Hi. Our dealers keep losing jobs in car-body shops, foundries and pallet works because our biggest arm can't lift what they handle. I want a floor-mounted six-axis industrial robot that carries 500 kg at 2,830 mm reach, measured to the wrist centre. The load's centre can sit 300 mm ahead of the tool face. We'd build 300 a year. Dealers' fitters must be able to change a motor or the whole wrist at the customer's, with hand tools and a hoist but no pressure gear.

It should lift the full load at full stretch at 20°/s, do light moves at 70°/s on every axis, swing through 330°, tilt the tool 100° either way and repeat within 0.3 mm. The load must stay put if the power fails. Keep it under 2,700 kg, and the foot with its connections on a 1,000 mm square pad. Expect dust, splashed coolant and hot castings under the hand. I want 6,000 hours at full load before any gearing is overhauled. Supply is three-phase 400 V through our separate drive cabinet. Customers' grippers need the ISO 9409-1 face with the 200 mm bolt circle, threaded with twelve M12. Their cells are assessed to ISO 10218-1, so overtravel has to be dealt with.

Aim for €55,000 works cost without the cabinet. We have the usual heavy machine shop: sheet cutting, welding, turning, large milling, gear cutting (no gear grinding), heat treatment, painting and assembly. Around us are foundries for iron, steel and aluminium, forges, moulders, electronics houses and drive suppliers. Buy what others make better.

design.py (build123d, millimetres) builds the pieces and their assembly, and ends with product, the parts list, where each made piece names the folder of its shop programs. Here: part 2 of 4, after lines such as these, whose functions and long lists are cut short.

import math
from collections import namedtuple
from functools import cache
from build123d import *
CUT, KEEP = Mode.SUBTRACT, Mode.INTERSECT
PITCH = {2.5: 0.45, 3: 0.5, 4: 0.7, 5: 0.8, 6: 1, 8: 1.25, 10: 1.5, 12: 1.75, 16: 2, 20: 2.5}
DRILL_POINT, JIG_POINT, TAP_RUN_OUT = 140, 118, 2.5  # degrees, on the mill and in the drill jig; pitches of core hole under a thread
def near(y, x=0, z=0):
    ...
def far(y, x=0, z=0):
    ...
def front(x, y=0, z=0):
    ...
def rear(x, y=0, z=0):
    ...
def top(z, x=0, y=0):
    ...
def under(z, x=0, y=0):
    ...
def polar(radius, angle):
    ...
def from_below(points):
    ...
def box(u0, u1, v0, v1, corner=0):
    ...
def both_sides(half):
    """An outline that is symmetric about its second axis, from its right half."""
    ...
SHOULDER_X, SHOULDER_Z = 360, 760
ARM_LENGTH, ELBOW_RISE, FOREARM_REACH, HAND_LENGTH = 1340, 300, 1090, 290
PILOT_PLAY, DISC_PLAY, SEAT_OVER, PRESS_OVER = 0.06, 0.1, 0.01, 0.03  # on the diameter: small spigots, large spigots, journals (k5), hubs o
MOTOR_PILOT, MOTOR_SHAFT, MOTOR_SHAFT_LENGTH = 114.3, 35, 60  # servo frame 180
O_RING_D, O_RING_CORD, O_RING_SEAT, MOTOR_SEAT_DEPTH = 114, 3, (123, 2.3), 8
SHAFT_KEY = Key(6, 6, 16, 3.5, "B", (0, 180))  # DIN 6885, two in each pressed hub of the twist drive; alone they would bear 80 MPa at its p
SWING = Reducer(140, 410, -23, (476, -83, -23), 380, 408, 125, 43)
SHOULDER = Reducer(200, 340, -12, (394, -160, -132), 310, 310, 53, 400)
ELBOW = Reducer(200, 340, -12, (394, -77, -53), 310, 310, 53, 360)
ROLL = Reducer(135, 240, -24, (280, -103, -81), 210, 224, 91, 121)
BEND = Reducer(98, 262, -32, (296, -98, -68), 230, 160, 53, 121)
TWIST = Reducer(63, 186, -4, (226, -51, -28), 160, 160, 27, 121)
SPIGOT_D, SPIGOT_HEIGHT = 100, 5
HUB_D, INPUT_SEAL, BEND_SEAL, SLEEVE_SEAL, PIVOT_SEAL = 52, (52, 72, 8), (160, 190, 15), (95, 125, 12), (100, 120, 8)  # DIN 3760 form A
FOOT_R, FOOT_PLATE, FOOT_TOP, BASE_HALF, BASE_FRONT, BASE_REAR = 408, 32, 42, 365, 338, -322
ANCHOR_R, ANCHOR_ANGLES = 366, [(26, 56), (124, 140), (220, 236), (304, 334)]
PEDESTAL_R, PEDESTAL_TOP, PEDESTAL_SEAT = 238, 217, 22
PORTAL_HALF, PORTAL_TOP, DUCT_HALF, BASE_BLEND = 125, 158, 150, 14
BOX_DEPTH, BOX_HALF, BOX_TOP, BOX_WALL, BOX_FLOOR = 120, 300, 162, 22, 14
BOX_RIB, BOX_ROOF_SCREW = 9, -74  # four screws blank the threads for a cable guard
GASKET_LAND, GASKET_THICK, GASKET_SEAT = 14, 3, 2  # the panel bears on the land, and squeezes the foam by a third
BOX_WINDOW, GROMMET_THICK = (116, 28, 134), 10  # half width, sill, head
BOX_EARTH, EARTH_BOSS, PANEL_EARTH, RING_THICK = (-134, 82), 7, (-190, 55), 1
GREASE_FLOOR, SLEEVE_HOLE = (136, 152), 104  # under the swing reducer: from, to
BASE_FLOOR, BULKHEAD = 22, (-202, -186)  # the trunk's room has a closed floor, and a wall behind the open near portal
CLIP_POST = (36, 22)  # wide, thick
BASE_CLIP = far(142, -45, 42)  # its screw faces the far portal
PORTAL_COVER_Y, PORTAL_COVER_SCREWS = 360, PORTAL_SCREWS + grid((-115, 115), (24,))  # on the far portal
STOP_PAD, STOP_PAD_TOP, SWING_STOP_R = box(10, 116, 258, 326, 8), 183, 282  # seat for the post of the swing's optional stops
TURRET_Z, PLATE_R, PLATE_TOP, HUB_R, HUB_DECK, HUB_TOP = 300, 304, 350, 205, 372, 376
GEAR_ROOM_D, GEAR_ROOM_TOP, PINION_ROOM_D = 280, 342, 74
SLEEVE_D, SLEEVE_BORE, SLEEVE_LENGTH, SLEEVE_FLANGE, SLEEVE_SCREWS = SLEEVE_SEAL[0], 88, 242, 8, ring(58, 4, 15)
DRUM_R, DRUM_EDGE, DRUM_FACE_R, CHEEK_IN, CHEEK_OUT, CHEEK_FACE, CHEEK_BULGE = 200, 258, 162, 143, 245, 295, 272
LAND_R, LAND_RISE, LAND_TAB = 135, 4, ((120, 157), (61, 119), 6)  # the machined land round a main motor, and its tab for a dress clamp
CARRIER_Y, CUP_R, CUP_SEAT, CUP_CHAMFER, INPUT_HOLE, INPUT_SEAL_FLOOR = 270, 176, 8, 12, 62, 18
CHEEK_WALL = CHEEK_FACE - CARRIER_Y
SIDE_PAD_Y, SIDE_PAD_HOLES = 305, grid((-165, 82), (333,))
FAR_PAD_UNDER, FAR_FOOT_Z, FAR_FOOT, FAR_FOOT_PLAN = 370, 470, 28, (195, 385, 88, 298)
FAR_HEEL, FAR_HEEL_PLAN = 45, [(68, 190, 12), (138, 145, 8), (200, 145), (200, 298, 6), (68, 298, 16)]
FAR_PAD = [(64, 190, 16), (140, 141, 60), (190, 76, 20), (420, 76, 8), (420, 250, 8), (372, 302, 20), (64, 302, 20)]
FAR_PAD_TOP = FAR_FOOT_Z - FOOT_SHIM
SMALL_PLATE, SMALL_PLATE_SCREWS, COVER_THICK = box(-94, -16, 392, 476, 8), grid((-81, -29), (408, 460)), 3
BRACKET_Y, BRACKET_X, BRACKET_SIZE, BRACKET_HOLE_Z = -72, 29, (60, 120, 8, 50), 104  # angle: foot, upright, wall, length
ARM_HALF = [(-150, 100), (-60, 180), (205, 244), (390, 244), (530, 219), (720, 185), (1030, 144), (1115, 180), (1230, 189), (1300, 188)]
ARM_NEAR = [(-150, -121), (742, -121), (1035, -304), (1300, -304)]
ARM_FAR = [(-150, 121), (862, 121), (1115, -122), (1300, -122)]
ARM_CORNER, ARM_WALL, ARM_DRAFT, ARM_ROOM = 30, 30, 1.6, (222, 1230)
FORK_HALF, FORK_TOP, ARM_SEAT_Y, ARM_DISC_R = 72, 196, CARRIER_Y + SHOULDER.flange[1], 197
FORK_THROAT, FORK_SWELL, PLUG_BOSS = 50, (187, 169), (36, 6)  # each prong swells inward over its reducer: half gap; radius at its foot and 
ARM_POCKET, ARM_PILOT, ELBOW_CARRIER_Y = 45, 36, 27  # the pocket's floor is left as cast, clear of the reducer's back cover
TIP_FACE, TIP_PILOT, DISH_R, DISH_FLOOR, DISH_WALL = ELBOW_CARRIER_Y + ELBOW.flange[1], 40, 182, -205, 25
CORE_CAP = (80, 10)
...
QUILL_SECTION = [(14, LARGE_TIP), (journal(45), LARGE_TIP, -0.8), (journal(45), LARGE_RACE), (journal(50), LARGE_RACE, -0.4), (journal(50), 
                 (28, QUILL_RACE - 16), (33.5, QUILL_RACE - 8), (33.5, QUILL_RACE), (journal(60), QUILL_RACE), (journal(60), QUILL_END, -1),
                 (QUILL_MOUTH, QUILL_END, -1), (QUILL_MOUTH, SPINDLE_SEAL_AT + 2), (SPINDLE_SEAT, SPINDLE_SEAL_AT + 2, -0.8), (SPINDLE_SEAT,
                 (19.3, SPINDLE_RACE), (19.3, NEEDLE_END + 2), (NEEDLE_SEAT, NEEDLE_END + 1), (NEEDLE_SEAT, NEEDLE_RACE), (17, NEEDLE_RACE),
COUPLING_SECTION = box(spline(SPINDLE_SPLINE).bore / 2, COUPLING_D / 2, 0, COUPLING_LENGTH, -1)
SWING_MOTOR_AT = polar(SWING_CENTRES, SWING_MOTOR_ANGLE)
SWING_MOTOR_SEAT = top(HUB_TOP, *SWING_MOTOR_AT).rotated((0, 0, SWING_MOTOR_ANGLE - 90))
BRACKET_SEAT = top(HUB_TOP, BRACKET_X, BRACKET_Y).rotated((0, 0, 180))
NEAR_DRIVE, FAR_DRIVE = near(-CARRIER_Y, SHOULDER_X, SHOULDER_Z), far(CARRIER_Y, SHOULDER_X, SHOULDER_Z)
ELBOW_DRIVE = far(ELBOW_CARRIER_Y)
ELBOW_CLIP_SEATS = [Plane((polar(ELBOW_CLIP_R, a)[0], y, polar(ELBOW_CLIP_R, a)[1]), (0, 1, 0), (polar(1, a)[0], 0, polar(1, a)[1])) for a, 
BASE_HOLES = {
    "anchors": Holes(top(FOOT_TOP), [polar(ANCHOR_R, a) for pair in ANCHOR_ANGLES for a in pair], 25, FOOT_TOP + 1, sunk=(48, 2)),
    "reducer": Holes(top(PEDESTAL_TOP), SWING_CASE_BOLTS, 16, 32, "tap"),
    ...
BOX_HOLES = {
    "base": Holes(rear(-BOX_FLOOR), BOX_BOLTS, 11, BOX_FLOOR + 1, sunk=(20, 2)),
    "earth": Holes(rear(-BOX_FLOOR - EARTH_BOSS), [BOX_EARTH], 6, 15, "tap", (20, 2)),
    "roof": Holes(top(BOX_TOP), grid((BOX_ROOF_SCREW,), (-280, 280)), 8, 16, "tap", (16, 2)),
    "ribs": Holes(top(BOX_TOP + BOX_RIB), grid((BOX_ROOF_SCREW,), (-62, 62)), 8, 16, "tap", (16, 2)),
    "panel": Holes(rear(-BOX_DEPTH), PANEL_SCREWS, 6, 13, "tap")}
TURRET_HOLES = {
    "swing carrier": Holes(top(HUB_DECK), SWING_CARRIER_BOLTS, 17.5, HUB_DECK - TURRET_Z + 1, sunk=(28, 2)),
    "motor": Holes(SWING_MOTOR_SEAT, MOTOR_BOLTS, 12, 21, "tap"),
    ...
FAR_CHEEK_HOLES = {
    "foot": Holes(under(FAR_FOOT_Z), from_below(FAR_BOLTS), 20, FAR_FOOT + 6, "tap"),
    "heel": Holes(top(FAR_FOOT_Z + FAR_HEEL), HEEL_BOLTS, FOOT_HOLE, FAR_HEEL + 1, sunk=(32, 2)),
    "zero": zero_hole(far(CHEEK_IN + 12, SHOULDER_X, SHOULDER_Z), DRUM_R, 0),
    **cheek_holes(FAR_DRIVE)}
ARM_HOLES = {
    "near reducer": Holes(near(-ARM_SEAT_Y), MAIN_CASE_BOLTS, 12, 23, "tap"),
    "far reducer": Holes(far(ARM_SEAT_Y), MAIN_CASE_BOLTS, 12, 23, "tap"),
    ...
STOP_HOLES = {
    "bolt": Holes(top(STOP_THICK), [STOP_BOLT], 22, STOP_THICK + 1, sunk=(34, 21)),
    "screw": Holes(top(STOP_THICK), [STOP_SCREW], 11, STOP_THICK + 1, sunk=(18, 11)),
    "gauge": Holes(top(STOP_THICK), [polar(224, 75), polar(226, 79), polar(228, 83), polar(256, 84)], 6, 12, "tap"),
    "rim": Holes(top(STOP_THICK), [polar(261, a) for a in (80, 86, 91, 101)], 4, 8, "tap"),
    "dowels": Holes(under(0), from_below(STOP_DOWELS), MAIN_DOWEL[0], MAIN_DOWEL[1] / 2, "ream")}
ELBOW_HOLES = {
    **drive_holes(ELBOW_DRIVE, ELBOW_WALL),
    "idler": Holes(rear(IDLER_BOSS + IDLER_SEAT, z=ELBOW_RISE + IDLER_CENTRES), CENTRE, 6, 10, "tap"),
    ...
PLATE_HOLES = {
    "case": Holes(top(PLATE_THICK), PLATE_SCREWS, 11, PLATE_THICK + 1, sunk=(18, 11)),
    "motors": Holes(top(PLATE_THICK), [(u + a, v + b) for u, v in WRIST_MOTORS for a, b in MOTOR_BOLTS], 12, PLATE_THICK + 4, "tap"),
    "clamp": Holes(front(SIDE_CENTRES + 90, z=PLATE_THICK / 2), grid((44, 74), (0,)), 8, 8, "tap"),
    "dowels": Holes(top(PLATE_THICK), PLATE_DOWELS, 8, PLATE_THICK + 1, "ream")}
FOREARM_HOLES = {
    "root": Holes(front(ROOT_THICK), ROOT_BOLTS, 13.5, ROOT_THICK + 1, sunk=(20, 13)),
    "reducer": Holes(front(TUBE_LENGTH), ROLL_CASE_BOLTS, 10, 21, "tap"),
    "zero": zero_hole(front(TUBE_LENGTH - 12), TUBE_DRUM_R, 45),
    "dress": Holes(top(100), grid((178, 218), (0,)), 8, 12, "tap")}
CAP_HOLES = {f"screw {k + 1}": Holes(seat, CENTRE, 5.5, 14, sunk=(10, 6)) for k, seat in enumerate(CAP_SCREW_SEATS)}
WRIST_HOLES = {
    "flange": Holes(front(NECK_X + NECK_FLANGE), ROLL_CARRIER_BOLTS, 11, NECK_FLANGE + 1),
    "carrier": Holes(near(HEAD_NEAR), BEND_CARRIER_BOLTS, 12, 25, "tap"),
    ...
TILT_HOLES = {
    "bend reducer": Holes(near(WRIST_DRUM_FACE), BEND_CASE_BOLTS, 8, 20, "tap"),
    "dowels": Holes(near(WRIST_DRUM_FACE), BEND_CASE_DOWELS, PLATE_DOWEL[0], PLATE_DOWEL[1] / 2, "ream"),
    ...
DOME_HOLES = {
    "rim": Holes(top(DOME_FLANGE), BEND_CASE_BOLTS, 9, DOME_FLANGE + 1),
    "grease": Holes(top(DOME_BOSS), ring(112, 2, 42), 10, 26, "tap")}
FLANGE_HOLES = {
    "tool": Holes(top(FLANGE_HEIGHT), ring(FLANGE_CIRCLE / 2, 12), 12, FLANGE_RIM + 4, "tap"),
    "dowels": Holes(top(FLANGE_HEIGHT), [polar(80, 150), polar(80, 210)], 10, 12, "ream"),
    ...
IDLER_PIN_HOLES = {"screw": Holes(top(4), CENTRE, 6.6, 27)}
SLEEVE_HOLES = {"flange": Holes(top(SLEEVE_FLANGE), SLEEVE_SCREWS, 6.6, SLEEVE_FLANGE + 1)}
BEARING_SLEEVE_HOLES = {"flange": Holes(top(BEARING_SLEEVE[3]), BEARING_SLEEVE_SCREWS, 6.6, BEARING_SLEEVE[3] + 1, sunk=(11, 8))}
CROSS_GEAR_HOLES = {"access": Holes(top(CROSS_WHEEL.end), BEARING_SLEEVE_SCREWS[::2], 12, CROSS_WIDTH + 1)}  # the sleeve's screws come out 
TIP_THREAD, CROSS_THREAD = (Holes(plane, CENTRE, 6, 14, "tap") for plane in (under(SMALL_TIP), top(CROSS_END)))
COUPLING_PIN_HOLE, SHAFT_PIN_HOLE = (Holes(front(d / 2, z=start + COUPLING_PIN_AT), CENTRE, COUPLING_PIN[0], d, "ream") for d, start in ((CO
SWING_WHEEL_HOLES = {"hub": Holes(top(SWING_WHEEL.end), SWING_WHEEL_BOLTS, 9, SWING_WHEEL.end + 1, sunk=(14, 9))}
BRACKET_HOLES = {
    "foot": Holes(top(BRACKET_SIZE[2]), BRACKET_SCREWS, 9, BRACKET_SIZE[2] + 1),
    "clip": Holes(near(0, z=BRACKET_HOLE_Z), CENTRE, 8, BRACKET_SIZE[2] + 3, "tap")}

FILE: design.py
# ---------------------------------------------------------------- features
def outline(points):
    """A polygon; a corner's third number rounds it (+) or chamfers it (-)."""
    with BuildSketch() as sketch:
        with BuildLine():
            Polyline(*(p[:2] for p in points), close=True)
        make_face()
        for u, v, size in (p for p in points if len(p) > 2 and p[2]):
            corner = sketch.vertices().sort_by_distance((u, v, 0))[0]
            fillet(corner, size) if size > 0 else chamfer(corner, -size)
    face = sketch.face()
    return face if face.normal_at().Z > 0 else -face


def sector(radii, angles, corner=0):
    with BuildSketch() as sketch:
        Circle(radii[1])
        Circle(radii[0], mode=CUT)
        add(outline([(0, 0), polar(2 * radii[1], angles[0]), polar(2 * radii[1], angles[1])]), mode=KEEP)
        if corner:
            fillet(sketch.vertices(), corner)
    return sketch.face()


def slab(shape, plane, amount, mode=Mode.ADD, draft=0):
    """Extrudes an outline from a plane."""
    face = outline(shape) if isinstance(shape, list) else shape
    return extrude(plane * face, amount, taper=draft, mode=mode)


def turned(section, plane=Plane.XY, mode=Mode.ADD):
    """Revolves a half section (radius, height) about a plane's normal."""
    face = outline(section) if isinstance(section, list) else section
    return revolve(plane.location * (Plane.XZ * face), Axis(plane.origin, plane.z_dir), mode=mode)


def disc(d, start, end, plane=Plane.XY, mode=Mode.ADD):
    with Locations(plane.offset((start + end) / 2)):
        Cylinder(d / 2, abs(end - start), mode=mode)


def seat(d, depth, plane, lead=0.8):
    """A machined bore with its lead-in."""
    turned([(0, 0), (d / 2 + lead, 0), (d / 2, -lead), (d / 2, -depth), (0, -depth)], plane, CUT)


def groove_span(groove):
    return sorted((groove.face, groove.face + groove.way * (SNAP_RINGS[groove.d][2] + GROOVE_PLAY)))


def grooves(*cuts, plane=Plane.XY):
    for groove in cuts:
        floor = SNAP_RINGS[groove.d][0] / 2
        turned(box(floor, groove.d - floor, *groove_span(groove)), plane, CUT)


def core_drill(holes):
    """Size and full depth of the drill that opens a hole."""
    if holes.kind == "tap":
        return round(holes.d - PITCH[holes.d] + 0.01, 1), holes.depth + TAP_RUN_OUT * PITCH[holes.d]
    if holes.kind == "ream":
        return holes.d - 0.2, holes.depth + 1
    return holes.d, holes.depth


def drill(*patterns):
    """Cuts patterns of holes, with their counterbores and drill points."""
    tools = []
    for holes in patterns:
        d, deep = core_drill(holes)
        full = deep if holes.kind == "ream" else holes.depth
        mouth = [(holes.sunk[0] / 2, 0), (holes.sunk[0] / 2, -holes.sunk[1]), (holes.d / 2, -holes.sunk[1])] if holes.sunk else [(holes.d / 2, 0)]
        step = [(holes.d / 2, -full), (d / 2, -full)]
        point = [(d / 2, -deep), (0, -deep - d / 2 / math.tan(math.radians(holes.point / 2)))]
        tool = turned(list(dict.fromkeys([(0, 0), *mouth, *step, *point])), mode=Mode.PRIVATE).solid()
        tools += [holes.plane.location * Pos(*p) * tool for p in holes.points]
    add(tools, mode=CUT)


def rounded_block(shape, plane, amount, radius, draft=0):
    """A pad whose outer edges are rounded."""
    with BuildPart() as block:
        slab(shape, plane, amount, draft=draft)
        fillet(block.faces().sort_by(Axis(plane.origin, plane.z_dir))[-1].edges(), radius)
    return block.part


def sheet(shape, thickness, *patterns):
    """A flat cut piece; a pattern is (diameter, centres)."""
    with BuildPart() as part:
        with BuildSketch():
            add(outline(shape) if isinstance(shape, list) else shape)
            for d, points in patterns:
                with Locations(*points):
                    Circle(d / 2, mode=CUT)
        extrude(amount=thickness)
    return part.part


def shifted(points, by):
    return [(u + by[0], v + by[1]) for u, v in points]


# ---------------------------------------------------------------- castings
# Each has a skin and a room, the cored hollow. stock is the metal left on the faces that are machined.
def pedestal(stock=0):
    return [(0, 4), (292, 4), (291, FOOT_PLATE - 1), (274, FOOT_PLATE + 2, 12), (PEDESTAL_R + 2.5, 97, 60),
            (PEDESTAL_R, PEDESTAL_TOP + stock), (0, PEDESTAL_TOP + stock)]


def base_skin(stock=0):
    with BuildPart() as skin:
        with BuildSketch() as plate:
            Circle(FOOT_R)
            add(outline(box(BASE_REAR + 2, FOOT_R, 2 - BASE_HALF, BASE_HALF - 2)), mode=KEEP)
            add(outline(box(BASE_FRONT, FOOT_R + 10, -128, 128)), mode=CUT)
            fillet(plate.vertices(), 12)
        extrude(amount=FOOT_PLATE, taper=2)
        fillet(skin.faces().sort_by(Axis.Z)[-1].edges(), 4)
        if stock:
            extrude(plate.sketch, -stock)
        for first, last in ANCHOR_ANGLES:
            with BuildSketch(mode=Mode.PRIVATE) as pad:
                SlotArc(Edge.make_circle(ANCHOR_R, start_angle=first, end_angle=last), 68)
            add(rounded_block(pad.face(), top(FOOT_PLATE - 2), FOOT_TOP - FOOT_PLATE + 2, 4, 5))
        turned(pedestal(stock))
        add(rounded_block(box(-PORTAL_HALF - 2, PORTAL_HALF + 2, -BASE_HALF - 2, BASE_HALF + 2, 12), top(-stock), PORTAL_TOP + stock, 6, 1.2))
        add(rounded_block(box(BASE_REAR - 12, -120, -DUCT_HALF - 3, DUCT_HALF + 3, 12), top(-stock), BOX_TOP - 4 + stock, 6, 1.2))
        roofs = skin.edges().filter_by(GeomType.CIRCLE).filter_by_position(Axis.Z, PORTAL_TOP - 0.1, PORTAL_TOP + 0.1)
        fillet([edge for edge in roofs if edge.radius > PEDESTAL_R], BASE_BLEND)  # portals and duct blend into the pedestal
        add(rounded_block(STOP_PAD, top(PORTAL_TOP - 2), STOP_PAD_TOP - PORTAL_TOP + 2, 3, 3))
        for face in (rear(BASE_REAR - stock), far(PORTAL_COVER_Y + stock)):
            slab(box(-200, 200, -20, 200), face, 30, CUT)
    return skin.part


def base_room(stock=0):
    with BuildPart() as room:
        slab(box(22 - PORTAL_HALF, PORTAL_HALF - 22, -40, PORTAL_TOP - 24, 22), near(BASE_HALF + 15), 2 * BASE_HALF + 30)  # portals
        turned([(0, -50), (276, -50), (275, FOOT_PLATE + 2), (PEDESTAL_R + 4, 98), (PEDESTAL_R + 3, PORTAL_TOP), (0, PORTAL_TOP)], mode=CUT)
        bore, (ceiling, floor) = SWING.case_d / 2, GREASE_FLOOR
        turned([(0, BASE_FLOOR), (236, BASE_FLOOR, 10), (bore, 95), (bore, ceiling, 8), (SLEEVE_HOLE / 2, ceiling), (SLEEVE_HOLE / 2, floor), (bore + 3, floor, 4),
                (bore + 3, PEDESTAL_TOP - PEDESTAL_SEAT), (bore - stock, PEDESTAL_TOP - PEDESTAL_SEAT), (bore - stock, PEDESTAL_TOP + 20), (0, PEDESTAL_TOP + 20)])
        slab([(BASE_REAR - 20, -118), (-285, -118, 20), (-160, -70), (-160, 70), (-285, 118, 20), (BASE_REAR - 20, 118)], top(BASE_FLOOR), ceiling - BASE_FLOOR)  # cable duct
        slab([(-150, BULKHEAD[1]), (-60, -236), (60, -236), (150, BULKHEAD[1])], top(0), ceiling + 4, CUT)
        for start in (near(BULKHEAD[0]), far(-BULKHEAD[1])):
            slab(box(-72, 72, 28, 124, 18), start, 110)
        slab(box(-CLIP_POST[0] / 2, CLIP_POST[0] / 2, -30, 16, 6), BASE_CLIP, -CLIP_POST[1], CUT)
    return room.part


def make_base():
    with BuildPart() as base:
        add(base_skin())
        add(base_room(), mode=CUT)
        seat(SWING.case_d, PEDESTAL_SEAT, top(PEDESTAL_TOP))
        seat(*SLEEVE_SEAL[1:], top(GREASE_FLOOR[1]))
        drill(*BASE_HOLES.values())
    return base.part


def box_mouth(wall):
    return box(wall - BOX_HALF, BOX_HALF - wall, wall + 1, BOX_TOP - wall - 1, 34 - wall)


def box_window(over=0):
    half, sill, head = BOX_WINDOW
    return box(-half - over, half + over, sill - over, head + over, 16 + over)


def box_skin(stock=0):
    mouth, depth = front(-BOX_DEPTH - stock), BOX_DEPTH + stock - 2
    with BuildPart() as skin:
        slab(both_sides([(BOX_HALF + 18, 0, 4), (BOX_HALF + 18, 13, 4), (BOX_HALF, 13, 4), (BOX_HALF, BOX_TOP, 8),
                         (82, BOX_TOP, 3), (80, BOX_TOP + BOX_RIB, 4), (44, BOX_TOP + BOX_RIB, 4), (42, BOX_TOP, 3)]), mouth, depth, draft=1)
        slab(box(-DUCT_HALF, DUCT_HALF, 6, BOX_TOP - 6, 8), front(-4), 4 + stock, draft=2)
    return skin.part


def box_room():
    with BuildPart() as room:
        add(rounded_block(box_mouth(BOX_WALL), front(-BOX_DEPTH - 10), BOX_DEPTH + 10 - BOX_FLOOR, 5, 1.5))
        slab(box_window(), front(-BOX_FLOOR - 2), BOX_FLOOR + 12, draft=2)
        turned([(0, -1), (9, -1), (8, EARTH_BOSS), (0, EARTH_BOSS)], rear(-BOX_FLOOR, -BOX_EARTH[0], BOX_EARTH[1]), CUT)
    return room.part


def make_connector_box():
    with BuildPart() as part:
        add(box_skin())
        add(box_room(), mode=CUT)
        slab(box_mouth(GASKET_LAND), front(-BOX_DEPTH), GASKET_SEAT, CUT)
        drill(*BOX_HOLES.values())
    return part.part


def shoulder_drum(drive, stock):
    """The drum round a shoulder reducer, its cone, and the raised land for the motor."""
    mouth, edge, face = CHEEK_IN - CARRIER_Y, DRUM_EDGE - CARRIER_Y, CHEEK_WALL - LAND_RISE
    turned([(0, mouth), (DRUM_R, mouth), (DRUM_R - 2, edge, 6), (DRUM_FACE_R, face, 8), (0, face)], drive)
    with BuildSketch(mode=Mode.PRIVATE) as land:
        Circle(LAND_R)
        add(sector(*LAND_TAB))
    slab(land.face(), drive.offset(face), LAND_RISE + stock, draft=2)


def drive_room(drive, mouth, stock):
    """The cup round a main reducer, and the hole for its input."""
    pilot, hole, beyond = SHOULDER.carrier_d / 2 - stock, INPUT_HOLE / 2, ELBOW_WALL + 6
    turned([(0, mouth - 15), (CUP_R, mouth - 15), (CUP_R, -CUP_SEAT, -CUP_CHAMFER), (pilot, -CUP_SEAT), (pilot, -stock), (hole, -stock), (hole, beyond), (0, beyond)], drive)


def drive_seats(drive, wall):
    """Seats for the carrier on one side of a wall, and for the motor and its input's seal on the other."""
    seat(SHOULDER.carrier_d, CUP_SEAT, -drive.offset(-CUP_SEAT))
    motor_seat(drive.offset(wall), MOTOR_SEAT_DEPTH)
    seat(INPUT_SEAL[1], INPUT_SEAL_FLOOR - MOTOR_SEAT_DEPTH, drive.offset(wall - MOTOR_SEAT_DEPTH))


def near_cheek(stock):
    with BuildPart() as cheek:
        slab([(-158, 335), (240, 335), (292, 356, 20), (332, 388, 20), (524, 655), (360, 800), (197, 868), (150, 790, 60),
              (52, 738, 10), (5, 738, 8), (5, 634, 12), (-98, 484, 80)], near(-CHEEK_IN), CHEEK_BULGE - CHEEK_IN, draft=1)
        slab([(45, -CHEEK_BULGE - 2), (150, -CHEEK_OUT, 80), (600, -CHEEK_OUT), (600, -300), (45, -300)], top(TURRET_Z), 700, CUT)
        shoulder_drum(NEAR_DRIVE, stock)
        add(rounded_block(box(222, 448, 560, 596, 10), near(2 - CHEEK_OUT), 29, 4, 5))  # ledge over the cover
        add(rounded_block([(204, 860), (200, 950, 34), (250, 972, 10), (345, 974, 8), (345, 900)], near(-205), 36, 4, 3))  # lifting eye
    return cheek.part


def rear_stop(mode=Mode.ADD):
    """The lug inside the near cheek that stops the arm when it leans back."""
    lug = [polar(190, REAR_STOP), polar(270, REAR_STOP) + (4,), (-270, -16, 12), (-190, -32)]
    slab(lug, near(REAR_STOP_Y, SHOULDER_X, SHOULDER_Z), 95, mode)


def turret_skin(stock=0):
    with BuildPart() as skin:
        turned([(0, TURRET_Z - stock), (HUB_R + 5, TURRET_Z - stock), (HUB_R + 5, TURRET_Z + 2), (PLATE_R, TURRET_Z + 2), (PLATE_R, PLATE_TOP, 5), (HUB_R + 4, PLATE_TOP, 8), (HUB_R, HUB_DECK, 4), (0, HUB_DECK)])
        slab(box(-94, 94, -94, 94, 16), SWING_MOTOR_SEAT.offset(-40), 40 + stock)
        disc(142, -10, stock, top(HUB_TOP))
        slab(box(-28, 28, -20, 63, 6), BRACKET_SEAT.offset(-10), 10 + stock)
        pads = [(-190, 225), (-190, SIDE_PAD_Y, 6), (-100, SIDE_PAD_Y, 6), (-78, 297, 10), (-56, SIDE_PAD_Y, 6), (172, SIDE_PAD_Y, 8), (172, 225)]
        for side in (-1, 1):  # pads for the transport brackets
            slab([(p[0], side * p[1], *p[2:]) for p in pads], top(TURRET_Z + 6), 58)
        add(near_cheek(stock))
        slab([(175, 340), (238, 340), (291, 359, 20), (329, 389, 20), (440, 545, 10), (175, 545, 20)], near(-105), 45)  # box under the near drum
        slab([(200, 340), (236, 340), (289, 360, 20), (326, 388, 10), (326, 430, 10), (200, 430, 10)], near(100), 210)  # front deck
        slab([(372, 432), (492, 424, 14), (590, 458, 16), (584, 532, 30), (553, 580, 4), (518, 612, 4), (480, 612)], near(-141), 31)  # stop seat
        slab(FAR_PAD, top(FAR_PAD_UNDER), FAR_PAD_TOP - FAR_PAD_UNDER + stock)
        slab([(67, 192, 16), (142, 144, 60), (192, 80, 20), (288, 80), (215, 208, 200), (108, 280), (67, 280)], top(340), 35)
        rear_stop()
    return skin.part


def turret_room(stock=0):
    motor = top(0, *SWING_MOTOR_AT)
    with BuildPart() as room:
        drive_room(NEAR_DRIVE, CHEEK_IN - CARRIER_Y, stock)
        turned([(0, TURRET_Z - 15), (GEAR_ROOM_D / 2 - stock, TURRET_Z - 15), (GEAR_ROOM_D / 2 - stock, TURRET_Z + 8), (GEAR_ROOM_D / 2 + 2, TURRET_Z + 8),
                (GEAR_ROOM_D / 2 + 2, GEAR_ROOM_TOP, 4), (SLEEVE_D / 2 - stock, GEAR_ROOM_TOP), (SLEEVE_D / 2 - stock, HUB_TOP + 15), (0, HUB_TOP + 15)])
        disc(PINION_ROOM_D, TURRET_Z - 15, HUB_TOP + 15, motor)
        slab([(-200, HUB_DECK), (158, HUB_DECK, 12), (158, 830), (-200, 830)], near(-120), 92)  # room for the carrier bolts
        rear_stop(CUT)
        slab([(350, 552), (422, 502), (460, 552)], near(-100), 26)  # lets the arm reach its front buffer
        slab([(-105, 405, 10), (60, 405, 10), (60, 660, 10)], near(-200), 42)
        slab([(190, 378, 12), (268, 378, 12), (374, 528, 12), (190, 528, 12)], near(-135), 125)  # pocket behind the cover
        slab([(190, 500), (330, 500), (400, 560, 10), (310, 562), (240, 592), (190, 640, 8)], near(-135), 78)
        slab([(452, 510, 6), (497, 508, 6), (508, 486, 8), (566, 494, 12), (540, 562, 12), (490, 562, 8)], near(-120), 70)
        slab([(492, 440, 5), (540, 452, 8), (560, 474, 4), (514, 470, 6)], near(-120), 70)
        disc(24, 0, 70, near(-190, 226, 928))
        slab([(128, 184, 16), (172, 140, 16), (395, 140, 16), (395, 240, 16), (128, 240, 16)], top(PLATE_TOP), 90)  # hollow of the far pad
        slab([(198, 356), (236, 356, 10), (298, 384, 8), (298, 410, 8), (198, 410)], near(76), 156)  # hollow of the front deck, ahead of the carrier bolts' seats
    return room.part


def motor_seat(plane, depth):
    disc(O_RING_SEAT[0], -O_RING_SEAT[1], 0, plane, CUT)
    seat(MOTOR_PILOT, depth - O_RING_SEAT[1], plane.offset(-O_RING_SEAT[1]), 0.4)


def make_turret():
    with BuildPart() as turret:
        add(turret_skin())
        add(turret_room(), mode=CUT)
        drive_seats(NEAR_DRIVE, CHEEK_WALL)
        seat(GEAR_ROOM_D, 8, under(TURRET_Z))
        seat(SLEEVE_D, 10, top(HUB_TOP))
        motor_seat(SWING_MOTOR_SEAT, MOTOR_SEAT_DEPTH)
        drill(*TURRET_HOLES.values())
    return turret.part

def far_cheek_skin(stock=0):
    with BuildPart() as skin:
        wall = outline([(112, FAR_FOOT_Z - 20), (408, FAR_FOOT_Z - 20), (532, 668), (360, 800), (164, 780)])
        slab(-wall, near(CHEEK_IN), CHEEK_OUT - CHEEK_IN, draft=1)
        shoulder_drum(FAR_DRIVE, stock)
        slab(box(*FAR_FOOT_PLAN, 12), top(FAR_FOOT_Z - 10), FAR_FOOT + 10)
        slab(FAR_HEEL_PLAN, top(FAR_FOOT_Z - 10), FAR_HEEL + 10)
        split(bisect_by=top(FAR_FOOT_Z - stock))
    return skin.part


def far_cheek_room(stock=0):
    with BuildPart() as room:
        drive_room(FAR_DRIVE, CHEEK_IN - CARRIER_Y, stock)
        slab([(175, 522, 12), (204, 522), (204, 502, 8), (384, 502, 12), (414, 560, 8), (300, 560, 150), (190, 640, 12)], near(CHEEK_OUT + 12), CHEEK_OUT - CHEEK_IN + 24)
    return room.part


def make_far_cheek():
    with BuildPart() as cheek:
        add(far_cheek_skin())
        add(far_cheek_room(), mode=CUT)
        drive_seats(FAR_DRIVE, CHEEK_WALL)
        drill(*FAR_CHEEK_HOLES.values())
    return cheek.part


def eased(table, z, reach=28):
    """A size along the arm: straight between the rows of its table, and rounded at each of them."""
    def straight(at):
        (z0, a), (z1, b) = next((pair for pair in zip(table, table[1:]) if at <= pair[1][0]), table[-2:])
        return a + (b - a) * (at - z0) / (z1 - z0)
    return sum(straight(z + reach * k / 4) for k in range(-4, 5)) / 9


def arm_loft(start, end, wall=0, step=36):
    """The cranked box of the lower arm. Its sides are crowned by the draft; with a wall, the room inside it."""
    sections, count = [], round((end - start) / step)
    for z in (start + (end - start) * k / count for k in range(count + 1)):
        half, y0, y1 = (eased(table, z) + way * wall * math.hypot(1, (eased(table, z + 20) - eased(table, z - 20)) / 40)
                        for table, way in ((ARM_HALF, -1), (ARM_NEAR, 1), (ARM_FAR, -1)))
        crown, corner = half * math.tan(math.radians(ARM_DRAFT)), ARM_CORNER - wall / 2
        sections.append(top(z) * outline(both_sides([(0, y0 - crown), (half, y0, corner), (half, y1, corner), (0, y1 + crown)])))
    return loft(sections)


def seat_lug(angle, way):
    """A lug on the elbow drum, with its stop face at that angle and its back toward way."""
    return [polar(170, angle), polar(266 + 5 * way, angle) + (4,), polar(266, angle + 10 * way) + (12,), polar(268, angle + 31 * way)]


def arm_skin(stock=0):
    tip = far(0, z=ARM_LENGTH)
    with BuildPart() as skin:
        arm_loft(ARM_HALF[0][0], ARM_HALF[-1][0])
        turned([(0, -296), (ARM_DISC_R, -296, 6), (ARM_DISC_R, TIP_FACE + stock), (0, TIP_FACE + stock)], tip)
        slab(shifted([(-330, -140), (-292, -55), (-216, 146), (DISH_FLOOR, 172), (DISH_FLOOR, 220), (-330, 220)], (0, ARM_LENGTH)), front(-250), 500, CUT)
        slab(seat_lug(-20, -1), near(-165, z=ARM_LENGTH), 72)
        slab(seat_lug(ELBOW_REAR_STOP, 1), near(ELBOW_REAR_STOP_Y, z=ARM_LENGTH), STOP_THICK)  # stops the elbow before the bend motor reaches the arm
        slab([(-185, 6), (-242, 6, 3), (-242, -10, 3), (-180, -85)], near(-255, z=ARM_LENGTH), 24)  # mastering lug
        disc(2 * ARM_DISC_R, -ARM_SEAT_Y - 6, ARM_SEAT_Y + 6, far(0))
        slab(sector((196, 273), (36, 106), 8), near(-95), -95 - STOP_RAIL_Y + stock)
        for plane in (near(-ARM_SEAT_Y), far(ARM_SEAT_Y)):
            disc(2 * ARM_DISC_R + 10, stock, 40, plane, CUT)
        for x in (-64, 64):
            add(rounded_block(box(x - 13, x + 13, 1068, 1152, 6), near(-295), 32, 2))
        add(rounded_block(Pos(-85, 586) * Rot(0, 0, 46) * outline(box(-52, 52, -22, 22, 8)), near(-115), 18, 3))
        for name in ("outer clip", "earth"):
            disc(34, -30, 0, ARM_HOLES[name].plane)
    return skin.part


def arm_room(stock=0):
    tip, pilot, foot, crown = far(0, z=ARM_LENGTH), ELBOW.case_d / 2, FORK_HALF - ARM_SEAT_Y, FORK_THROAT - ARM_SEAT_Y
    with BuildPart() as room:
        arm_loft(*ARM_ROOM, ARM_WALL)
        disc(2 * ARM_DISC_R, -330, 0, tip, CUT)
        slab(box(-70, 70, 925, 1200, 30), near(-237), 100, CUT)  # wall of the cable channel
        disc(34, -110, 0, ARM_HOLES["inner clip"].plane, CUT)
        slab(box(-140, 140, 200, 290, 20), near(-88), 30, CUT)  # metal behind the stop rail
        slab(box(-50, 50, 948, 1200, 16), near(-255), 90)  # cable channel
        slab(box(-36, 36, 1005, 1105, 30), near(-215), 50)
        disc(104, 0, 190, near(-95, z=866))
        slab(box(-64, 64, 702, 786, 26), near(-70), 125)
        slab(box(-55, 55, 520, 720, 40), far(70), 70)  # way out for the harness
        disc(120, 0, 70, far(70, 12, ARM_CLIP_IN[2]))  # hand hole
        slab([(-FORK_HALF, -215), (FORK_HALF, -215), (FORK_HALF, FORK_TOP, 66), (-FORK_HALF, FORK_TOP, 66)], front(-260), 520)
        slab(box(-130, 130, -52, 52, 50), top(FORK_TOP - 40), 80)
        for plane in (near(-ARM_SEAT_Y), far(ARM_SEAT_Y)):
            turned([(0, foot), (FORK_SWELL[0], foot), (FORK_SWELL[1], crown, 8), (0, crown)], plane, CUT)
            turned([(0, 20), (pilot - 4, 20), (pilot - 4, -ARM_POCKET, 8), (0, -ARM_POCKET)], plane)
        turned([(0, DISH_FLOOR), (DISH_R, DISH_FLOOR, 2), (DISH_R + 2, -345), (0, -345)], tip)
        turned([(0, DISH_FLOOR - 5), (CORE_CAP[0] / 2 - stock, DISH_FLOOR - 5), (CORE_CAP[0] / 2 - stock, DISH_FLOOR + DISH_WALL), (pilot + 4, DISH_FLOOR + DISH_WALL, 8),
                (pilot + 4, TIP_FACE - TIP_PILOT), (pilot - stock, TIP_FACE - TIP_PILOT), (pilot - stock, TIP_FACE + 15), (0, TIP_FACE + 15)], tip)
        (across, high), dish = PLUG_BOSS, near(DISH_FLOOR, z=ARM_LENGTH)
        for plane, points in ((far(-FORK_THROAT), from_below(FORK_PLUGS)), (near(FORK_THROAT), FORK_PLUGS), (dish, DISH_PLUGS)):
            with Locations(plane), Locations(*points):
                Cylinder(across / 2, 2 * high, mode=CUT)
    return room.part


def make_lower_arm():
    with BuildPart() as arm:
        add(arm_skin())
        add(arm_room(), mode=CUT)
        for plane in (near(-ARM_SEAT_Y), far(ARM_SEAT_Y), far(TIP_FACE, z=ARM_LENGTH)):
            seat(SHOULDER.case_d, ARM_PILOT, plane)
        seat(*CORE_CAP, near(DISH_FLOOR, z=ARM_LENGTH))
        drill(*ARM_HOLES.values())
    return arm.part


def elbow_skin(stock=0):
    axis, (x0, x1, z0, z1) = front(0, z=ELBOW_RISE), TUNNEL
    with BuildPart() as skin:
        turned([(0, -10), (128, -10), (140, 100), (172, 112, 10), (174, 140, 3), (ROOT_R - 2, 141, 3), (ROOT_R - 2, ROOT_X + stock), (0, ROOT_X + stock)], axis)
        case = both_sides([(CASE_HALF, -93, 55), (CASE_HALF, 90, 55), (87, 90, 16), (87, TOP_CENTRES + 87, 70)])
        add(rounded_block(case, axis.offset(CASE_REAR - stock), 32 + stock, 5))
        lobes = both_sides([(CASE_HALF - 16, -87, 62), (CASE_HALF - 16, 76, 62), (66, 76, 16), (66, TOP_CENTRES + 66, 62)])
        add(rounded_block(lobes, axis.offset(CASE_REAR + 20), x0 - 22 - CASE_REAR, 14))
        slab(box(x0 - TUNNEL_WALL, x1 + TUNNEL_WALL, z0 - TUNNEL_WALL, z1 + TUNNEL_WALL, 10), near(TUNNEL_HALF), 2 * TUNNEL_HALF)
        for inner, y in ((210, RAIL_STEP_Y), (RAIL_STEP_R, ELBOW_RAIL_Y)):  # stop rail
            slab(sector((inner, 271), (51, 105), 6), near(-60), -60 - y)
        slab(sector((210, 271), (69, 105), 6), near(-60), -60 - ELBOW_STOP_Y + stock)  # stop pad
        add(rounded_block(box(-27, -1, 350, 410, 6), near(-120), 85, 2))
        add(rounded_block(box(95, 138, -75, 50, 8), top(440), 62, 3))
        disc(2 * ELBOW_SWEEP_R, 0, 250, near(ELBOW_MOUTH), CUT)
        turned([(0, ELBOW_MOUTH), (ELBOW_DRUM_R, ELBOW_MOUTH), (ELBOW_DRUM_R - 2, ELBOW_BACK - 26, 12), (166, ELBOW_BACK, 6), (0, ELBOW_BACK)], far(0))
        add(rounded_block([(-189, 5, 14), (-187, 94, 30), (-171, 112, 20), (-171, 330, 20), (78, 330, 20), (78, 200, 40), (150, 115, 14)], far(ELBOW_MOUTH), 143, 10, 1))  # neck
        add(rounded_block([(-60, 100, 14), (-150, 30, 14), (-176, 60, 40), (-176, 225, 14), (-120, 225, 14), (-60, 200, 14)], far(98), 47, 10, 1))  # web from the drum to the forearm flange
        turned([(0, -25), (30, -25), (20, 0, 2), (0, 0)], ELBOW_PLUG)
        for plane in ELBOW_CLIP_SEATS:
            disc(34, -25, 0, plane)
        slab([(8, -170), (8, -262, 5), (-14, -266, 4), (-14, -286, 4), (46, -286, 16), (46, -170)], near(108), 26)  # hook for a dress pack
    return skin.part


def elbow_room(stock=0):
    axis = front(0, z=ELBOW_RISE)
    with BuildPart() as room:
        slab(box(*TUNNEL, 12), near(TUNNEL_HALF + 15), 2 * TUNNEL_HALF + 30)
        slab(box(-100, 100, -78, -26, 22), axis.offset(8), 125)  # hollows of the neck
        slab([(-56, 170, 10), (62, 166, 60), (135, 112, 8), (135, 170, 10), (100, 202, 10), (-56, 202, 10)], near(155), 110)
        disc(116, -10, 120, axis, CUT)  # tube round the shafts
        with BuildSketch(axis.offset(CASE_REAR - 15)):
            Circle(78)
            SlotCenterToCenter(2 * SIDE_CENTRES, 100)
            with Locations((0, TOP_CENTRES / 2)):
                SlotCenterToCenter(TOP_CENTRES, 100, rotation=90)
        extrude(amount=CASE_FLOOR - CASE_REAR + 15)
        disc(31, IDLER_BOSS - stock, 0, front(0, z=ELBOW_RISE + IDLER_CENTRES), CUT)
        pilot, floor = ROOT_PILOT[0] / 2 - stock, ROOT_X - ROOT_PILOT[1] - 2
        turned([(0, CASE_FLOOR - 5), (41, CASE_FLOOR - 5), (41, 122, 6), (108, 122, 14), (122, floor), (pilot, floor), (pilot, ROOT_X + 15), (0, ROOT_X + 15)], axis)
        drive_room(ELBOW_DRIVE, ELBOW_MOUTH - ELBOW_CARRIER_Y, stock)
        turned([(0, 0), (144, 0, 8), (150, 72), (0, 72)], ELBOW_DRIVE.offset(ELBOW_WALL + LAND_RISE))
    return room.part


def make_elbow_housing():
    with BuildPart() as housing:
        add(elbow_skin())
        add(elbow_room(), mode=CUT)
        disc(2 * LAND_R, 0, LAND_RISE, ELBOW_DRIVE.offset(ELBOW_WALL), CUT)
        drive_seats(ELBOW_DRIVE, ELBOW_WALL)
        seat(*ROOT_PILOT, front(ROOT_X, z=ELBOW_RISE))
        (_, mouth, step), (race, width), groove = ROLL_SHAFT.seal, housed(ROLL_SHAFT.bearing), race_groove(ROLL_SHAFT)
        seat(mouth, step + 1, rear(CASE_FLOOR, z=ELBOW_RISE))
        seat(race, groove.face + width - CASE_FLOOR - step - 1, rear(CASE_FLOOR + step + 1, z=ELBOW_RISE))
        grooves(groove, plane=front(0, z=ELBOW_RISE))
        seat(IDLER_SHANK, IDLER_SEAT, rear(IDLER_BOSS, z=ELBOW_RISE + IDLER_CENTRES), 0.4)
        drill(*ELBOW_HOLES.values())
    return housing.part


def tube_section(wall, before, after):
    """Half section of the forearm: its waisted curve between straight ends."""
    curve = [(r - wall, x) for r, x in TUBE_SHAPE]
    with BuildSketch() as sketch:
        with BuildLine():
            Spline(*curve)
            Polyline(curve[-1], *(p[:2] for p in after + before), curve[0])
        make_face()
        for r, x, radius in (p for p in before + after if len(p) > 2):
            fillet(sketch.vertices().sort_by_distance((r, x, 0))[0], radius)
    return sketch.face()


def forearm_skin(stock=0):
    spigot, end = (ROOT_PILOT[0] - DISC_PLAY) / 2 + stock, TUBE_LENGTH + stock
    with BuildPart() as skin:
        turned(tube_section(0, [(0, -ROOT_PILOT[1] - stock), (spigot, -ROOT_PILOT[1] - stock), (spigot, -stock), (ROOT_R, -stock), (ROOT_R, ROOT_THICK, 4), (134, ROOT_THICK, 2), (133, ROOT_THICK + 8, 3), (119, ROOT_THICK + 9, 8)],
                            [(TUBE_DRUM_R, 510, 24), (TUBE_DRUM_R, end), (0, end)]), front(0))
        add(rounded_block(box(160, 236, -22, 22, 8), top(80), 20, 2, 3))
    return skin.part


def forearm_room(stock=0):
    bore, floor = ROLL.case_d / 2 - stock, TUBE_LENGTH - ROLL.length - ROLL.flange[1] - 2
    with BuildPart() as room:
        turned(tube_section(TUBE_WALL, [(0, -30), (104, -30), (104, 20, 30)], [(113, floor), (bore, floor), (bore, TUBE_LENGTH + 25), (0, TUBE_LENGTH + 25)]), front(0))
    return room.part


def make_forearm():
    with BuildPart() as forearm:
        add(forearm_skin())
        add(forearm_room(), mode=CUT)
        seat(ROLL.case_d, 10, front(TUBE_LENGTH))
        drill(*FOREARM_HOLES.values())
    return forearm.part


def cap_skin(stock=0):
    with BuildPart() as skin:
        turned([(0, -stock), (TUBE_DRUM_R, -stock), (TUBE_DRUM_R - 1, 48, 5), (130, 60, 3), (129, CAP_LENGTH, 3), (0, CAP_LENGTH)])
    return skin.part


def cap_room(stock=0):
    bore = ROLL.flange[0] / 2
    with BuildPart() as room:
        turned([(0, -15), (bore - stock, -15), (bore - stock, 20), (bore + 1.5, 20), (bore + 1.5, 40, 4), (122, 52, 4), (122, CAP_LENGTH + 15), (0, CAP_LENGTH + 15)])
    return room.part


def make_roll_cap():
    with BuildPart() as cap:
        add(cap_skin())
        add(cap_room(), mode=CUT)
        seat(ROLL.flange[0], 10, under(0))
        drill(*CAP_HOLES.values())
    return cap.part


def wrist_skin(stock=0):
    bolted = NECK_X + NECK_FLANGE
    with BuildPart() as skin:
        turned([(0, NECK_X - stock), (NECK_FLANGE_R, NECK_X - stock), (NECK_FLANGE_R, bolted + stock), (90, bolted + stock), (90, bolted + 6),
                (78, bolted + 16, 20), (NECK_R, -150, 120), (NECK_R, -20), (0, -20)], front(0))
        turned([(0, HEAD_NEAR - stock), (HEAD_R, HEAD_NEAR - stock), (HEAD_R, HEAD_FAR, 8), (49, HEAD_FAR), (48, SLEEVE_SEAT + stock), (0, SLEEVE_SEAT + stock)], far(0))
    return skin.part


def wrist_room(stock=0):
    with BuildPart() as room:
        turned([(0, HEAD_NEAR - 20), (SPIGOT_D / 2 - stock, HEAD_NEAR - 20), (SPIGOT_D / 2 - stock, HEAD_NEAR + 8), (52, HEAD_NEAR + 8), (52, -38), (HEAD_ROOM_R, -25, 10),
                (HEAD_ROOM_R, 30, 10), (50, 50, 8), (BEARING_SLEEVE[0] / 2 - stock, 50), (BEARING_SLEEVE[0] / 2 - stock, SLEEVE_SEAT + 20), (0, SLEEVE_SEAT + 20)], far(0))
        cone, cup, seal = (d / 2 - stock for d in (housed("32910")[0], housed("32912")[0], QUILL_SEAL[1]))
        turned([(0, NECK_X - 20), (SPIGOT_D / 2 - stock, NECK_X - 20), (SPIGOT_D / 2 - stock, NECK_X + 8), (52, NECK_X + 8), (52, -QUILL_END - 1, 4), (seal, -QUILL_END - 1),
                (seal, QUILL_SEAL[2] - QUILL_END), (cup, QUILL_SEAL[2] - QUILL_END), (cup, 4 - QUILL_RACE), (38, 4 - QUILL_RACE), (38, -CONE_END - 2), (cone, stock - CONE_END), (cone, -LARGE_RACE),
                (NECK_THROAT / 2 - stock, -LARGE_RACE), (NECK_THROAT / 2 - stock, -59), (39, -59), (51, -47, 4), (51, -10),
                (HEAD_CAP[0] / 2 - 3, -10), (HEAD_CAP[0] / 2 - 3, HEAD_R + 20), (0, HEAD_R + 20)], front(0))
    return room.part


def make_wrist_body():
    with BuildPart() as body:
        add(wrist_skin())
        add(wrist_room(), mode=CUT)
        disc(HEAD_CAP_FACE[0], HEAD_CAP_FACE[1], HEAD_R, front(0), CUT)
        seat(HEAD_CAP[0], 34, front(HEAD_CAP_FACE[1]))
        seat(QUILL_SEAL[1], QUILL_SEAL[2], rear(-QUILL_END - 1))
        seat(*housed("32912"), rear(QUILL_SEAL[2] - QUILL_END))
        grooves(NECK_GROOVE, plane=rear(0))
        seat(SPIGOT_D, 8, rear(NECK_X))
        seat(SPIGOT_D, 8, near(HEAD_NEAR))
        seat(BEARING_SLEEVE[0], 8, far(SLEEVE_SEAT))
        drill(*WRIST_HOLES.values())
    return body.part


def gear_arm_outline():
    """The far arm of the tilting housing, round both cross shafts."""
    small = 74
    slant = math.degrees(math.acos((FORK_R - small) / CROSS_CENTRES))
    (x0, z0), (x1, z1) = polar(FORK_R, slant), shifted([polar(small, slant)], (CROSS_CENTRES, 0))[0]
    with BuildSketch() as sketch:
        with BuildLine():
            ThreePointArc((x0, z0), (-FORK_R, 0), (x0, -z0))
            Line((x0, -z0), (x1, -z1))
            ThreePointArc((x1, -z1), (CROSS_CENTRES + small, 0), (x1, z1))
            Line((x1, z1), (x0, z0))
        make_face()
    return sketch.face()


def tilt_skin(stock=0):
    with BuildPart() as skin:
        turned([(0, 60), (104, 60), (101, 130, 100), (NOSE_R, 178, 40), (NOSE_R, NOSE_X + stock), (0, NOSE_X + stock)], front(0))
        loft([front(x) * outline([(0, -half), (0, half), (y, half, corner), (y, -half, corner)]) for x, y, half, corner in NOSE_BLEND])
        with BuildSketch(near(FORK_FAR)):  # the neck's way over the whole bend
            Circle(HEAD_R + 4)
            add(outline([(0, -140), (160, -140), (120, -80), (84, -17), (0, 0), (84, 17), (120, 80), (160, 140), (0, 140), (-20, 0)]))
        extrude(amount=FORK_FAR - FORK_NEAR, mode=CUT)
        turned([(0, WRIST_DRUM_FACE - stock), (WRIST_DRUM_R, WRIST_DRUM_FACE - stock), (WRIST_DRUM_R, FORK_NEAR, 18), (0, FORK_NEAR)], far(0))
        slab(gear_arm_outline(), near(FORK_FACE + 8), FORK_FACE + 8 - FORK_FAR)
        split(bisect_by=near(FORK_FACE + stock))
    return skin.part


def tilt_room(stock=0):
    with BuildPart() as room:
        turned([(0, 104), (36, 104, 16), (84, 142, 20), (84, NOSE_X - 14), (TWIST.case_d / 2 - stock, NOSE_X - 14),
                (TWIST.case_d / 2 - stock, NOSE_X + 15), (0, NOSE_X + 15)], front(0))
        disc(BEARING_SLEEVE[2] - 2, SLEEVE_SEAT - 34, FORK_FACE, far(0, CROSS_CENTRES), CUT)  # boss for the second bearing sleeve
        turned([(0, WRIST_DRUM_FACE - 15), (BEND.case_d / 2 - stock, WRIST_DRUM_FACE - 15), (BEND.case_d / 2 - stock, WRIST_DRUM_FLOOR), (86, WRIST_DRUM_FLOOR),
                (85, FORK_NEAR + 2), (0, FORK_NEAR + 2)], far(0))
        disc(PIVOT_SEAL[1] - 2 * stock, FORK_FAR - 5, FORK_FACE, far(0))
        for x, gear in ((0, CROSS_WHEEL), (CROSS_CENTRES, CROSS_PINION)):
            disc(MODULE * (gear.teeth + 2) + 5, FORK_FLOOR, FORK_FACE + 15, far(0, x))
        disc(BEARING_SLEEVE[0] + 4, 8, SLEEVE_SEAT - 34, far(0, CROSS_CENTRES))
        disc(BEARING_SLEEVE[0] - 8, 8, FORK_FACE, far(0, CROSS_CENTRES))
    return room.part


def make_tilting_housing():
    with BuildPart() as housing:
        add(tilt_skin())
        add(tilt_room(), mode=CUT)
        seat(BEND.case_d, 10, near(WRIST_DRUM_FACE))
        seat(*BEND_SEAL[1:], near(WRIST_DRUM_FLOOR))
        seat(*housed("6820"), far(FORK_FLOOR))
        seat(*PIVOT_SEAL[1:], far(FORK_FLOOR - BEARINGS["6820"][2]))
        seat(TWIST.case_d, 10, front(NOSE_X))
        disc(BEARING_SLEEVE[2] + 1, SLEEVE_SEAT, FORK_FLOOR, far(0, CROSS_CENTRES), CUT)
        seat(BEARING_SLEEVE[0], 35, far(SLEEVE_SEAT, CROSS_CENTRES))
        drill(*TILT_HOLES.values())
    return housing.part


def dome_skin(stock=0):
    with BuildPart() as skin:
        turned([(0, -stock), (WRIST_DRUM_R, -stock), (WRIST_DRUM_R - 0.4, DOME_FLANGE + stock), (131, DOME_FLANGE + stock), (130.8, DOME_FLANGE + 8, 4),
                (DOME_R, DOME_HEIGHT, 16), (0, DOME_HEIGHT)])
        for at in DOME_HOLES["grease"].points:
            turned([(0, DOME_FLANGE), (17, DOME_FLANGE), (15, DOME_BOSS, 2), (0, DOME_BOSS)], top(0, *at))
    return skin.part


def dome_room():
    with BuildPart() as room:
        turned([(0, -10), (123, -10), (122, DOME_FLANGE + 4, 6), (DOME_R - 3, DOME_HEIGHT - 8, 10), (0, DOME_HEIGHT - 8)])
    return room.part


def make_wrist_cover():
    with BuildPart() as cover:
        add(dome_skin())
        add(dome_room(), mode=CUT)
        drill(*DOME_HOLES.values())
    return cover.part


# ---------------------------------------------------------------- turned and milled pieces
def keyseat(key, d, centre):
    """Keyway in a shaft along z, on its +x side. For a square-ended key the cutter runs on past both ends."""
    with BuildSketch(front(d / 2 - key.sunk, z=centre)) as slot:
        SlotOverall(key.length + key.width * (key.form == "B"), key.width, rotation=90)
    return slot.sketch.face()


def keyway_top(gear):
    return round(gear.bore / 2 + gear.key.height - gear.key.sunk + 0.3, 1)


def shaft_keyways(key, d, centre, plane=Plane.XY):
    for angle in key.angles:
        extrude(plane.location * Rot(0, 0, angle) * keyseat(key, d, centre), 2 * key.height, mode=CUT)


def hub_keyways(gear, length):
    for angle in gear.key.angles:
        slab(box(0, keyway_top(gear), -gear.key.width / 2, gear.key.width / 2), top(0).rotated((0, 0, angle)), length, CUT)


def lathe_piece(section, holes=None):
    with BuildPart() as part:
        turned(section)
        if holes:
            drill(*holes.values())
    return part.part


def make_cable_sleeve():
    return lathe_piece(SLEEVE_SECTION, SLEEVE_HOLES)


def make_tool_flange():
    return lathe_piece(FLANGE_SECTION, FLANGE_HOLES)


def make_bearing_sleeve():
    return lathe_piece(BEARING_SLEEVE_SECTION, BEARING_SLEEVE_HOLES)


def make_idler_pin():
    return lathe_piece(IDLER_PIN_SECTION, IDLER_PIN_HOLES)


def half_tooth(module, teeth, radius):
    """Half the angle that an involute tooth covers at a radius."""
    pitch = module * teeth / 2
    base = pitch * math.cos(math.radians(PRESSURE_ANGLE))

    def involute(r):
        roll = math.acos(min(base / r, 1))
        return math.tan(roll) - roll
    return math.degrees((math.pi * module / 2 - BACKLASH) / (2 * pitch) + involute(pitch) - involute(radius))


def cut_teeth(gear):
    """Involute teeth, with one of them on +x."""
    pitch = gear.module * gear.teeth / 2
    root, tip, middle = pitch - 1.25 * gear.module, pitch + gear.module + 0.1, 180 / gear.teeth
    start = max(root, pitch * math.cos(math.radians(PRESSURE_ANGLE)))
    left, right = ([polar(r, side * (middle - half_tooth(gear.module, gear.teeth, r))) for r in (root, start, (start + tip) / 2, tip)] for side in (1, -1))
    with BuildSketch(mode=Mode.PRIVATE) as gap:
        with BuildLine():
            for flank in (left, right):
                ThreePointArc(*flank[1:])
                if start > root:
                    Line(*flank[:2])
            Line(left[0], right[0])
            Polyline(left[3], (tip + 1, 0), right[3])
        make_face()
    extrude([Pos(0, 0, gear.start) * Rot(0, 0, middle * (2 * k + 1)) * gap.face() for k in range(gear.teeth)], gear.end - gear.start, dir=(0, 0, 1), mode=CUT)


def cut_spline(teeth, neck, start, end):
    turned(box(neck / 2, neck, start, end), mode=CUT)
    cut_teeth(teeth)


def spline_bore(d):
    """The opening of a hub that slides on a spline."""
    gear = spline(d)
    base = gear.module * gear.teeth / 2 * math.cos(math.radians(PRESSURE_ANGLE))
    radii, play = (gear.bore / 2, d / 2 - 0.75 * gear.module, (d + HUB_PLAY) / 2 + 0.01), math.degrees(SPLINE_PLAY[d][1] / base)
    flanks = [[polar(r, 360 * k / gear.teeth + side * (half_tooth(gear.module, gear.teeth, r) + play)) for r in radii[::-side]] for k in range(gear.teeth) for side in (-1, 1)]
    with BuildSketch(mode=Mode.PRIVATE) as opening:
        with BuildLine():
            for flank, following in zip(flanks, flanks[1:] + flanks[:1]):
                ThreePointArc(*flank)
                Line(flank[-1], following[0])
        make_face()
    return opening.face()


def mitre_key(mitre):
    """The key under a mitre gear, the size of its shaft, and its middle from the apex."""
    return mitre.key, round(mitre.bore), SMALL_TIP + SHAFT_KEY.length / 2 if mitre is SMALL_MITRE else (mitre.start + mitre.end + 1) / 2


CROSS_KEYS = (mitre_key(SMALL_MITRE), (SHAFT_KEY, round(SMALL_MITRE.bore), CROSS_END - SHAFT_KEY.length / 2))
SPINDLE_TEETH = spline(SPINDLE_SPLINE, SPLINE_START, QUILL_END)


def long_shaft(shaft, inner=None, holes=None):
    with BuildPart() as part:
        turned(shaft_section(shaft, inner))
        grooves(wheel_groove(shaft), *([race_groove(inner, shaft.plane)] if inner else []))
        for teeth, neck in zip(shaft_splines(shaft), shaft_necks(shaft)):
            cut_spline(teeth, *neck)
        if holes:
            drill(holes)
    return part.part


def make_roll_shaft():
    return long_shaft(ROLL_SHAFT, BEND_SHAFT)


def make_bend_shaft():
    return long_shaft(BEND_SHAFT, TWIST_SHAFT)


def make_twist_shaft():
    return long_shaft(TWIST_SHAFT, holes=SHAFT_PIN_HOLE)


def make_bend_quill():
    with BuildPart() as quill:
        turned(QUILL_SECTION)
        grooves(LARGE_MITRE_GROOVE, QUILL_GROOVE)
        disc(UNDERCUT[0], SPLINE_START - UNDERCUT[1], SPLINE_START, mode=CUT)
        slab(spline_bore(QUILL_SPLINE), top(SPLINE_START), SPLINE_LENGTH, CUT)
        shaft_keyways(*mitre_key(LARGE_MITRE))
    return quill.part

def make_twist_spindle():
    with BuildPart() as spindle:
        turned(SPINDLE_SECTION)
        grooves(SPINDLE_GROOVE)
        cut_spline(SPINDLE_TEETH, *run_out(SPINDLE_TEETH, -1))
        shaft_keyways(*mitre_key(SMALL_MITRE))
        drill(TIP_THREAD)
    return spindle.part


def make_spline_coupling():
    with BuildPart() as coupling:
        turned(COUPLING_SECTION)
        slab(spline_bore(SPINDLE_SPLINE), top(0), COUPLING_LENGTH, CUT)
        drill(COUPLING_PIN_HOLE)
    return coupling.part


def make_cross_shaft():
    with BuildPart() as shaft:
        turned(CROSS_SHAFT_SECTION)
        for seated in CROSS_KEYS:
            shaft_keyways(*seated)
        drill(TIP_THREAD, CROSS_THREAD)
    return shaft.part


def spur_gear(gear, holes=None, splined=False):
    """A turned blank with its teeth; the keyway lies on +x."""
    with BuildPart() as part:
        turned(gear.profile)
        cut_teeth(gear)
        if gear.key:
            hub_keyways(gear, PINION_HUB)
        if splined:
            slab(spline_bore(round(gear.bore)), top(0), gear.end, CUT)
        if holes:
            drill(*holes.values())
    return part.part


def make_swing_pinion():
    return spur_gear(SWING_PINION)


def make_swing_wheel():
    return spur_gear(SWING_WHEEL, SWING_WHEEL_HOLES)


def make_roll_pinion():
    return spur_gear(ROLL_PINION)


def make_bend_pinion():
    return spur_gear(BEND_PINION)


def make_twist_pinion():
    return spur_gear(TWIST_PINION)


def make_idler():
    with BuildPart() as gear:
        add(spur_gear(IDLER))
        disc(CIRCLIP_GROOVE[0], 0, CIRCLIP_GROOVE[1], top(IDLER_GROOVE_Z), CUT)
    return gear.part


def make_roll_wheel():
    return spur_gear(ROLL_WHEEL, splined=True)


def make_bend_wheel():
    return spur_gear(BEND_WHEEL, splined=True)


def make_twist_wheel():
    return spur_gear(TWIST_WHEEL, splined=True)


def make_cross_wheel():
    return spur_gear(CROSS_WHEEL, CROSS_GEAR_HOLES)


def make_cross_pinion():
    return spur_gear(CROSS_PINION, CROSS_GEAR_HOLES)


def on_cone(mitre, share, height, across=0):
    """A point at a share of the cone distance from the apex; height and across are measured at the heel."""
    along = mitre.module * mitre.teeth / math.sqrt(2)
    return Vector((along + height) / math.sqrt(2), across, (along - height) / math.sqrt(2)) * share


def toe_share(mitre):
    return 1 - mitre.face * math.sqrt(2) / (mitre.module * mitre.teeth)


def mitre_section(mitre):
    heel, toe = (on_cone(mitre, share, MITRE_ADDENDUM * mitre.module) for share in (1, toe_share(mitre)))
    dish, back = toe.X + toe.Z - mitre.start, heel.Z + 2.6 * mitre.module
    return [(mitre.bore / 2, mitre.start, -0.4), (dish, mitre.start), (toe.X, toe.Z), (heel.X, heel.Z), (heel.X - (back - heel.Z), back),
            (mitre.hub / 2, back), (mitre.hub / 2, mitre.end, -0.5), (mitre.bore / 2, mitre.end, -0.4)]


def mitre_flank(mitre):
    """Root, pitch and tip of one flank of a tooth gap at the heel: height over the pitch cone, half width."""
    teeth = mitre.teeth * math.sqrt(2)
    pitch = mitre.module * teeth / 2
    points = [polar(r, 180 / teeth - half_tooth(mitre.module, teeth, r))
              for r in (pitch - MITRE_DEDENDUM * mitre.module, pitch, pitch + (MITRE_ADDENDUM + 0.15) * mitre.module)]
    return [(u - pitch, v) for u, v in points]


def mitre_gear(mitre):
    """A straight bevel gear of 45 degrees with its apex at the origin; a gap and the keyway lie on +x."""
    with BuildPart() as gap:
        sections = []
        for share in (0.6, 1.06):
            left, right = ([on_cone(mitre, share, h, side * w) for h, w in mitre_flank(mitre)] for side in (1, -1))
            with BuildLine(mode=Mode.PRIVATE) as section:
                ThreePointArc(*left)
                Line(left[2], right[2])
                ThreePointArc(*reversed(right))
                Line(right[0], left[0])
            sections.append(Face(section.wire()))
        loft(sections, ruled=True)
    with BuildPart() as part:
        turned(mitre_section(mitre))
        with PolarLocations(0, mitre.teeth):
            add(gap.part, mode=CUT)
        hub_keyways(mitre, mitre.end)
    return part.part


def make_large_mitre_gear():
    return mitre_gear(LARGE_MITRE)


def make_small_mitre_gear():
    return mitre_gear(SMALL_MITRE)


def make_stop_block():
    with BuildPart() as block:
        slab(sector(STOP_R, STOP_ANGLES, 3), top(0), STOP_THICK)
        drill(*STOP_HOLES.values())
    return block.part


MOTOR_PLATE = both_sides([(SIDE_CENTRES + 90, -90, 12), (SIDE_CENTRES + 90, 90, 12), (90, 90, 12), (90, TOP_CENTRES + 90, 12)])


def make_motor_plate():
    with BuildPart() as plate:
        slab(MOTOR_PLATE, top(0), PLATE_THICK)
        for at in WRIST_MOTORS:
            motor_seat(top(PLATE_THICK, *at), PLATE_THICK)
        drill(*PLATE_HOLES.values())
    return plate.part


def make_clip_bracket():
    foot, upright, wall, length = BRACKET_SIZE
    with BuildPart() as bracket:
        slab([(0, 0), (foot, 0), (foot, wall), (wall, wall), (wall, upright), (0, upright)], front(-length / 2), length)
        drill(*BRACKET_HOLES.values())
    return bracket.part


# ---------------------------------------------------------------- covers, panel and board
def make_portal_cover():
    return sheet(box(1 - PORTAL_HALF, PORTAL_HALF - 1, 1, PORTAL_TOP - 3, 6), COVER_THICK, (6.6, PORTAL_COVER_SCREWS))
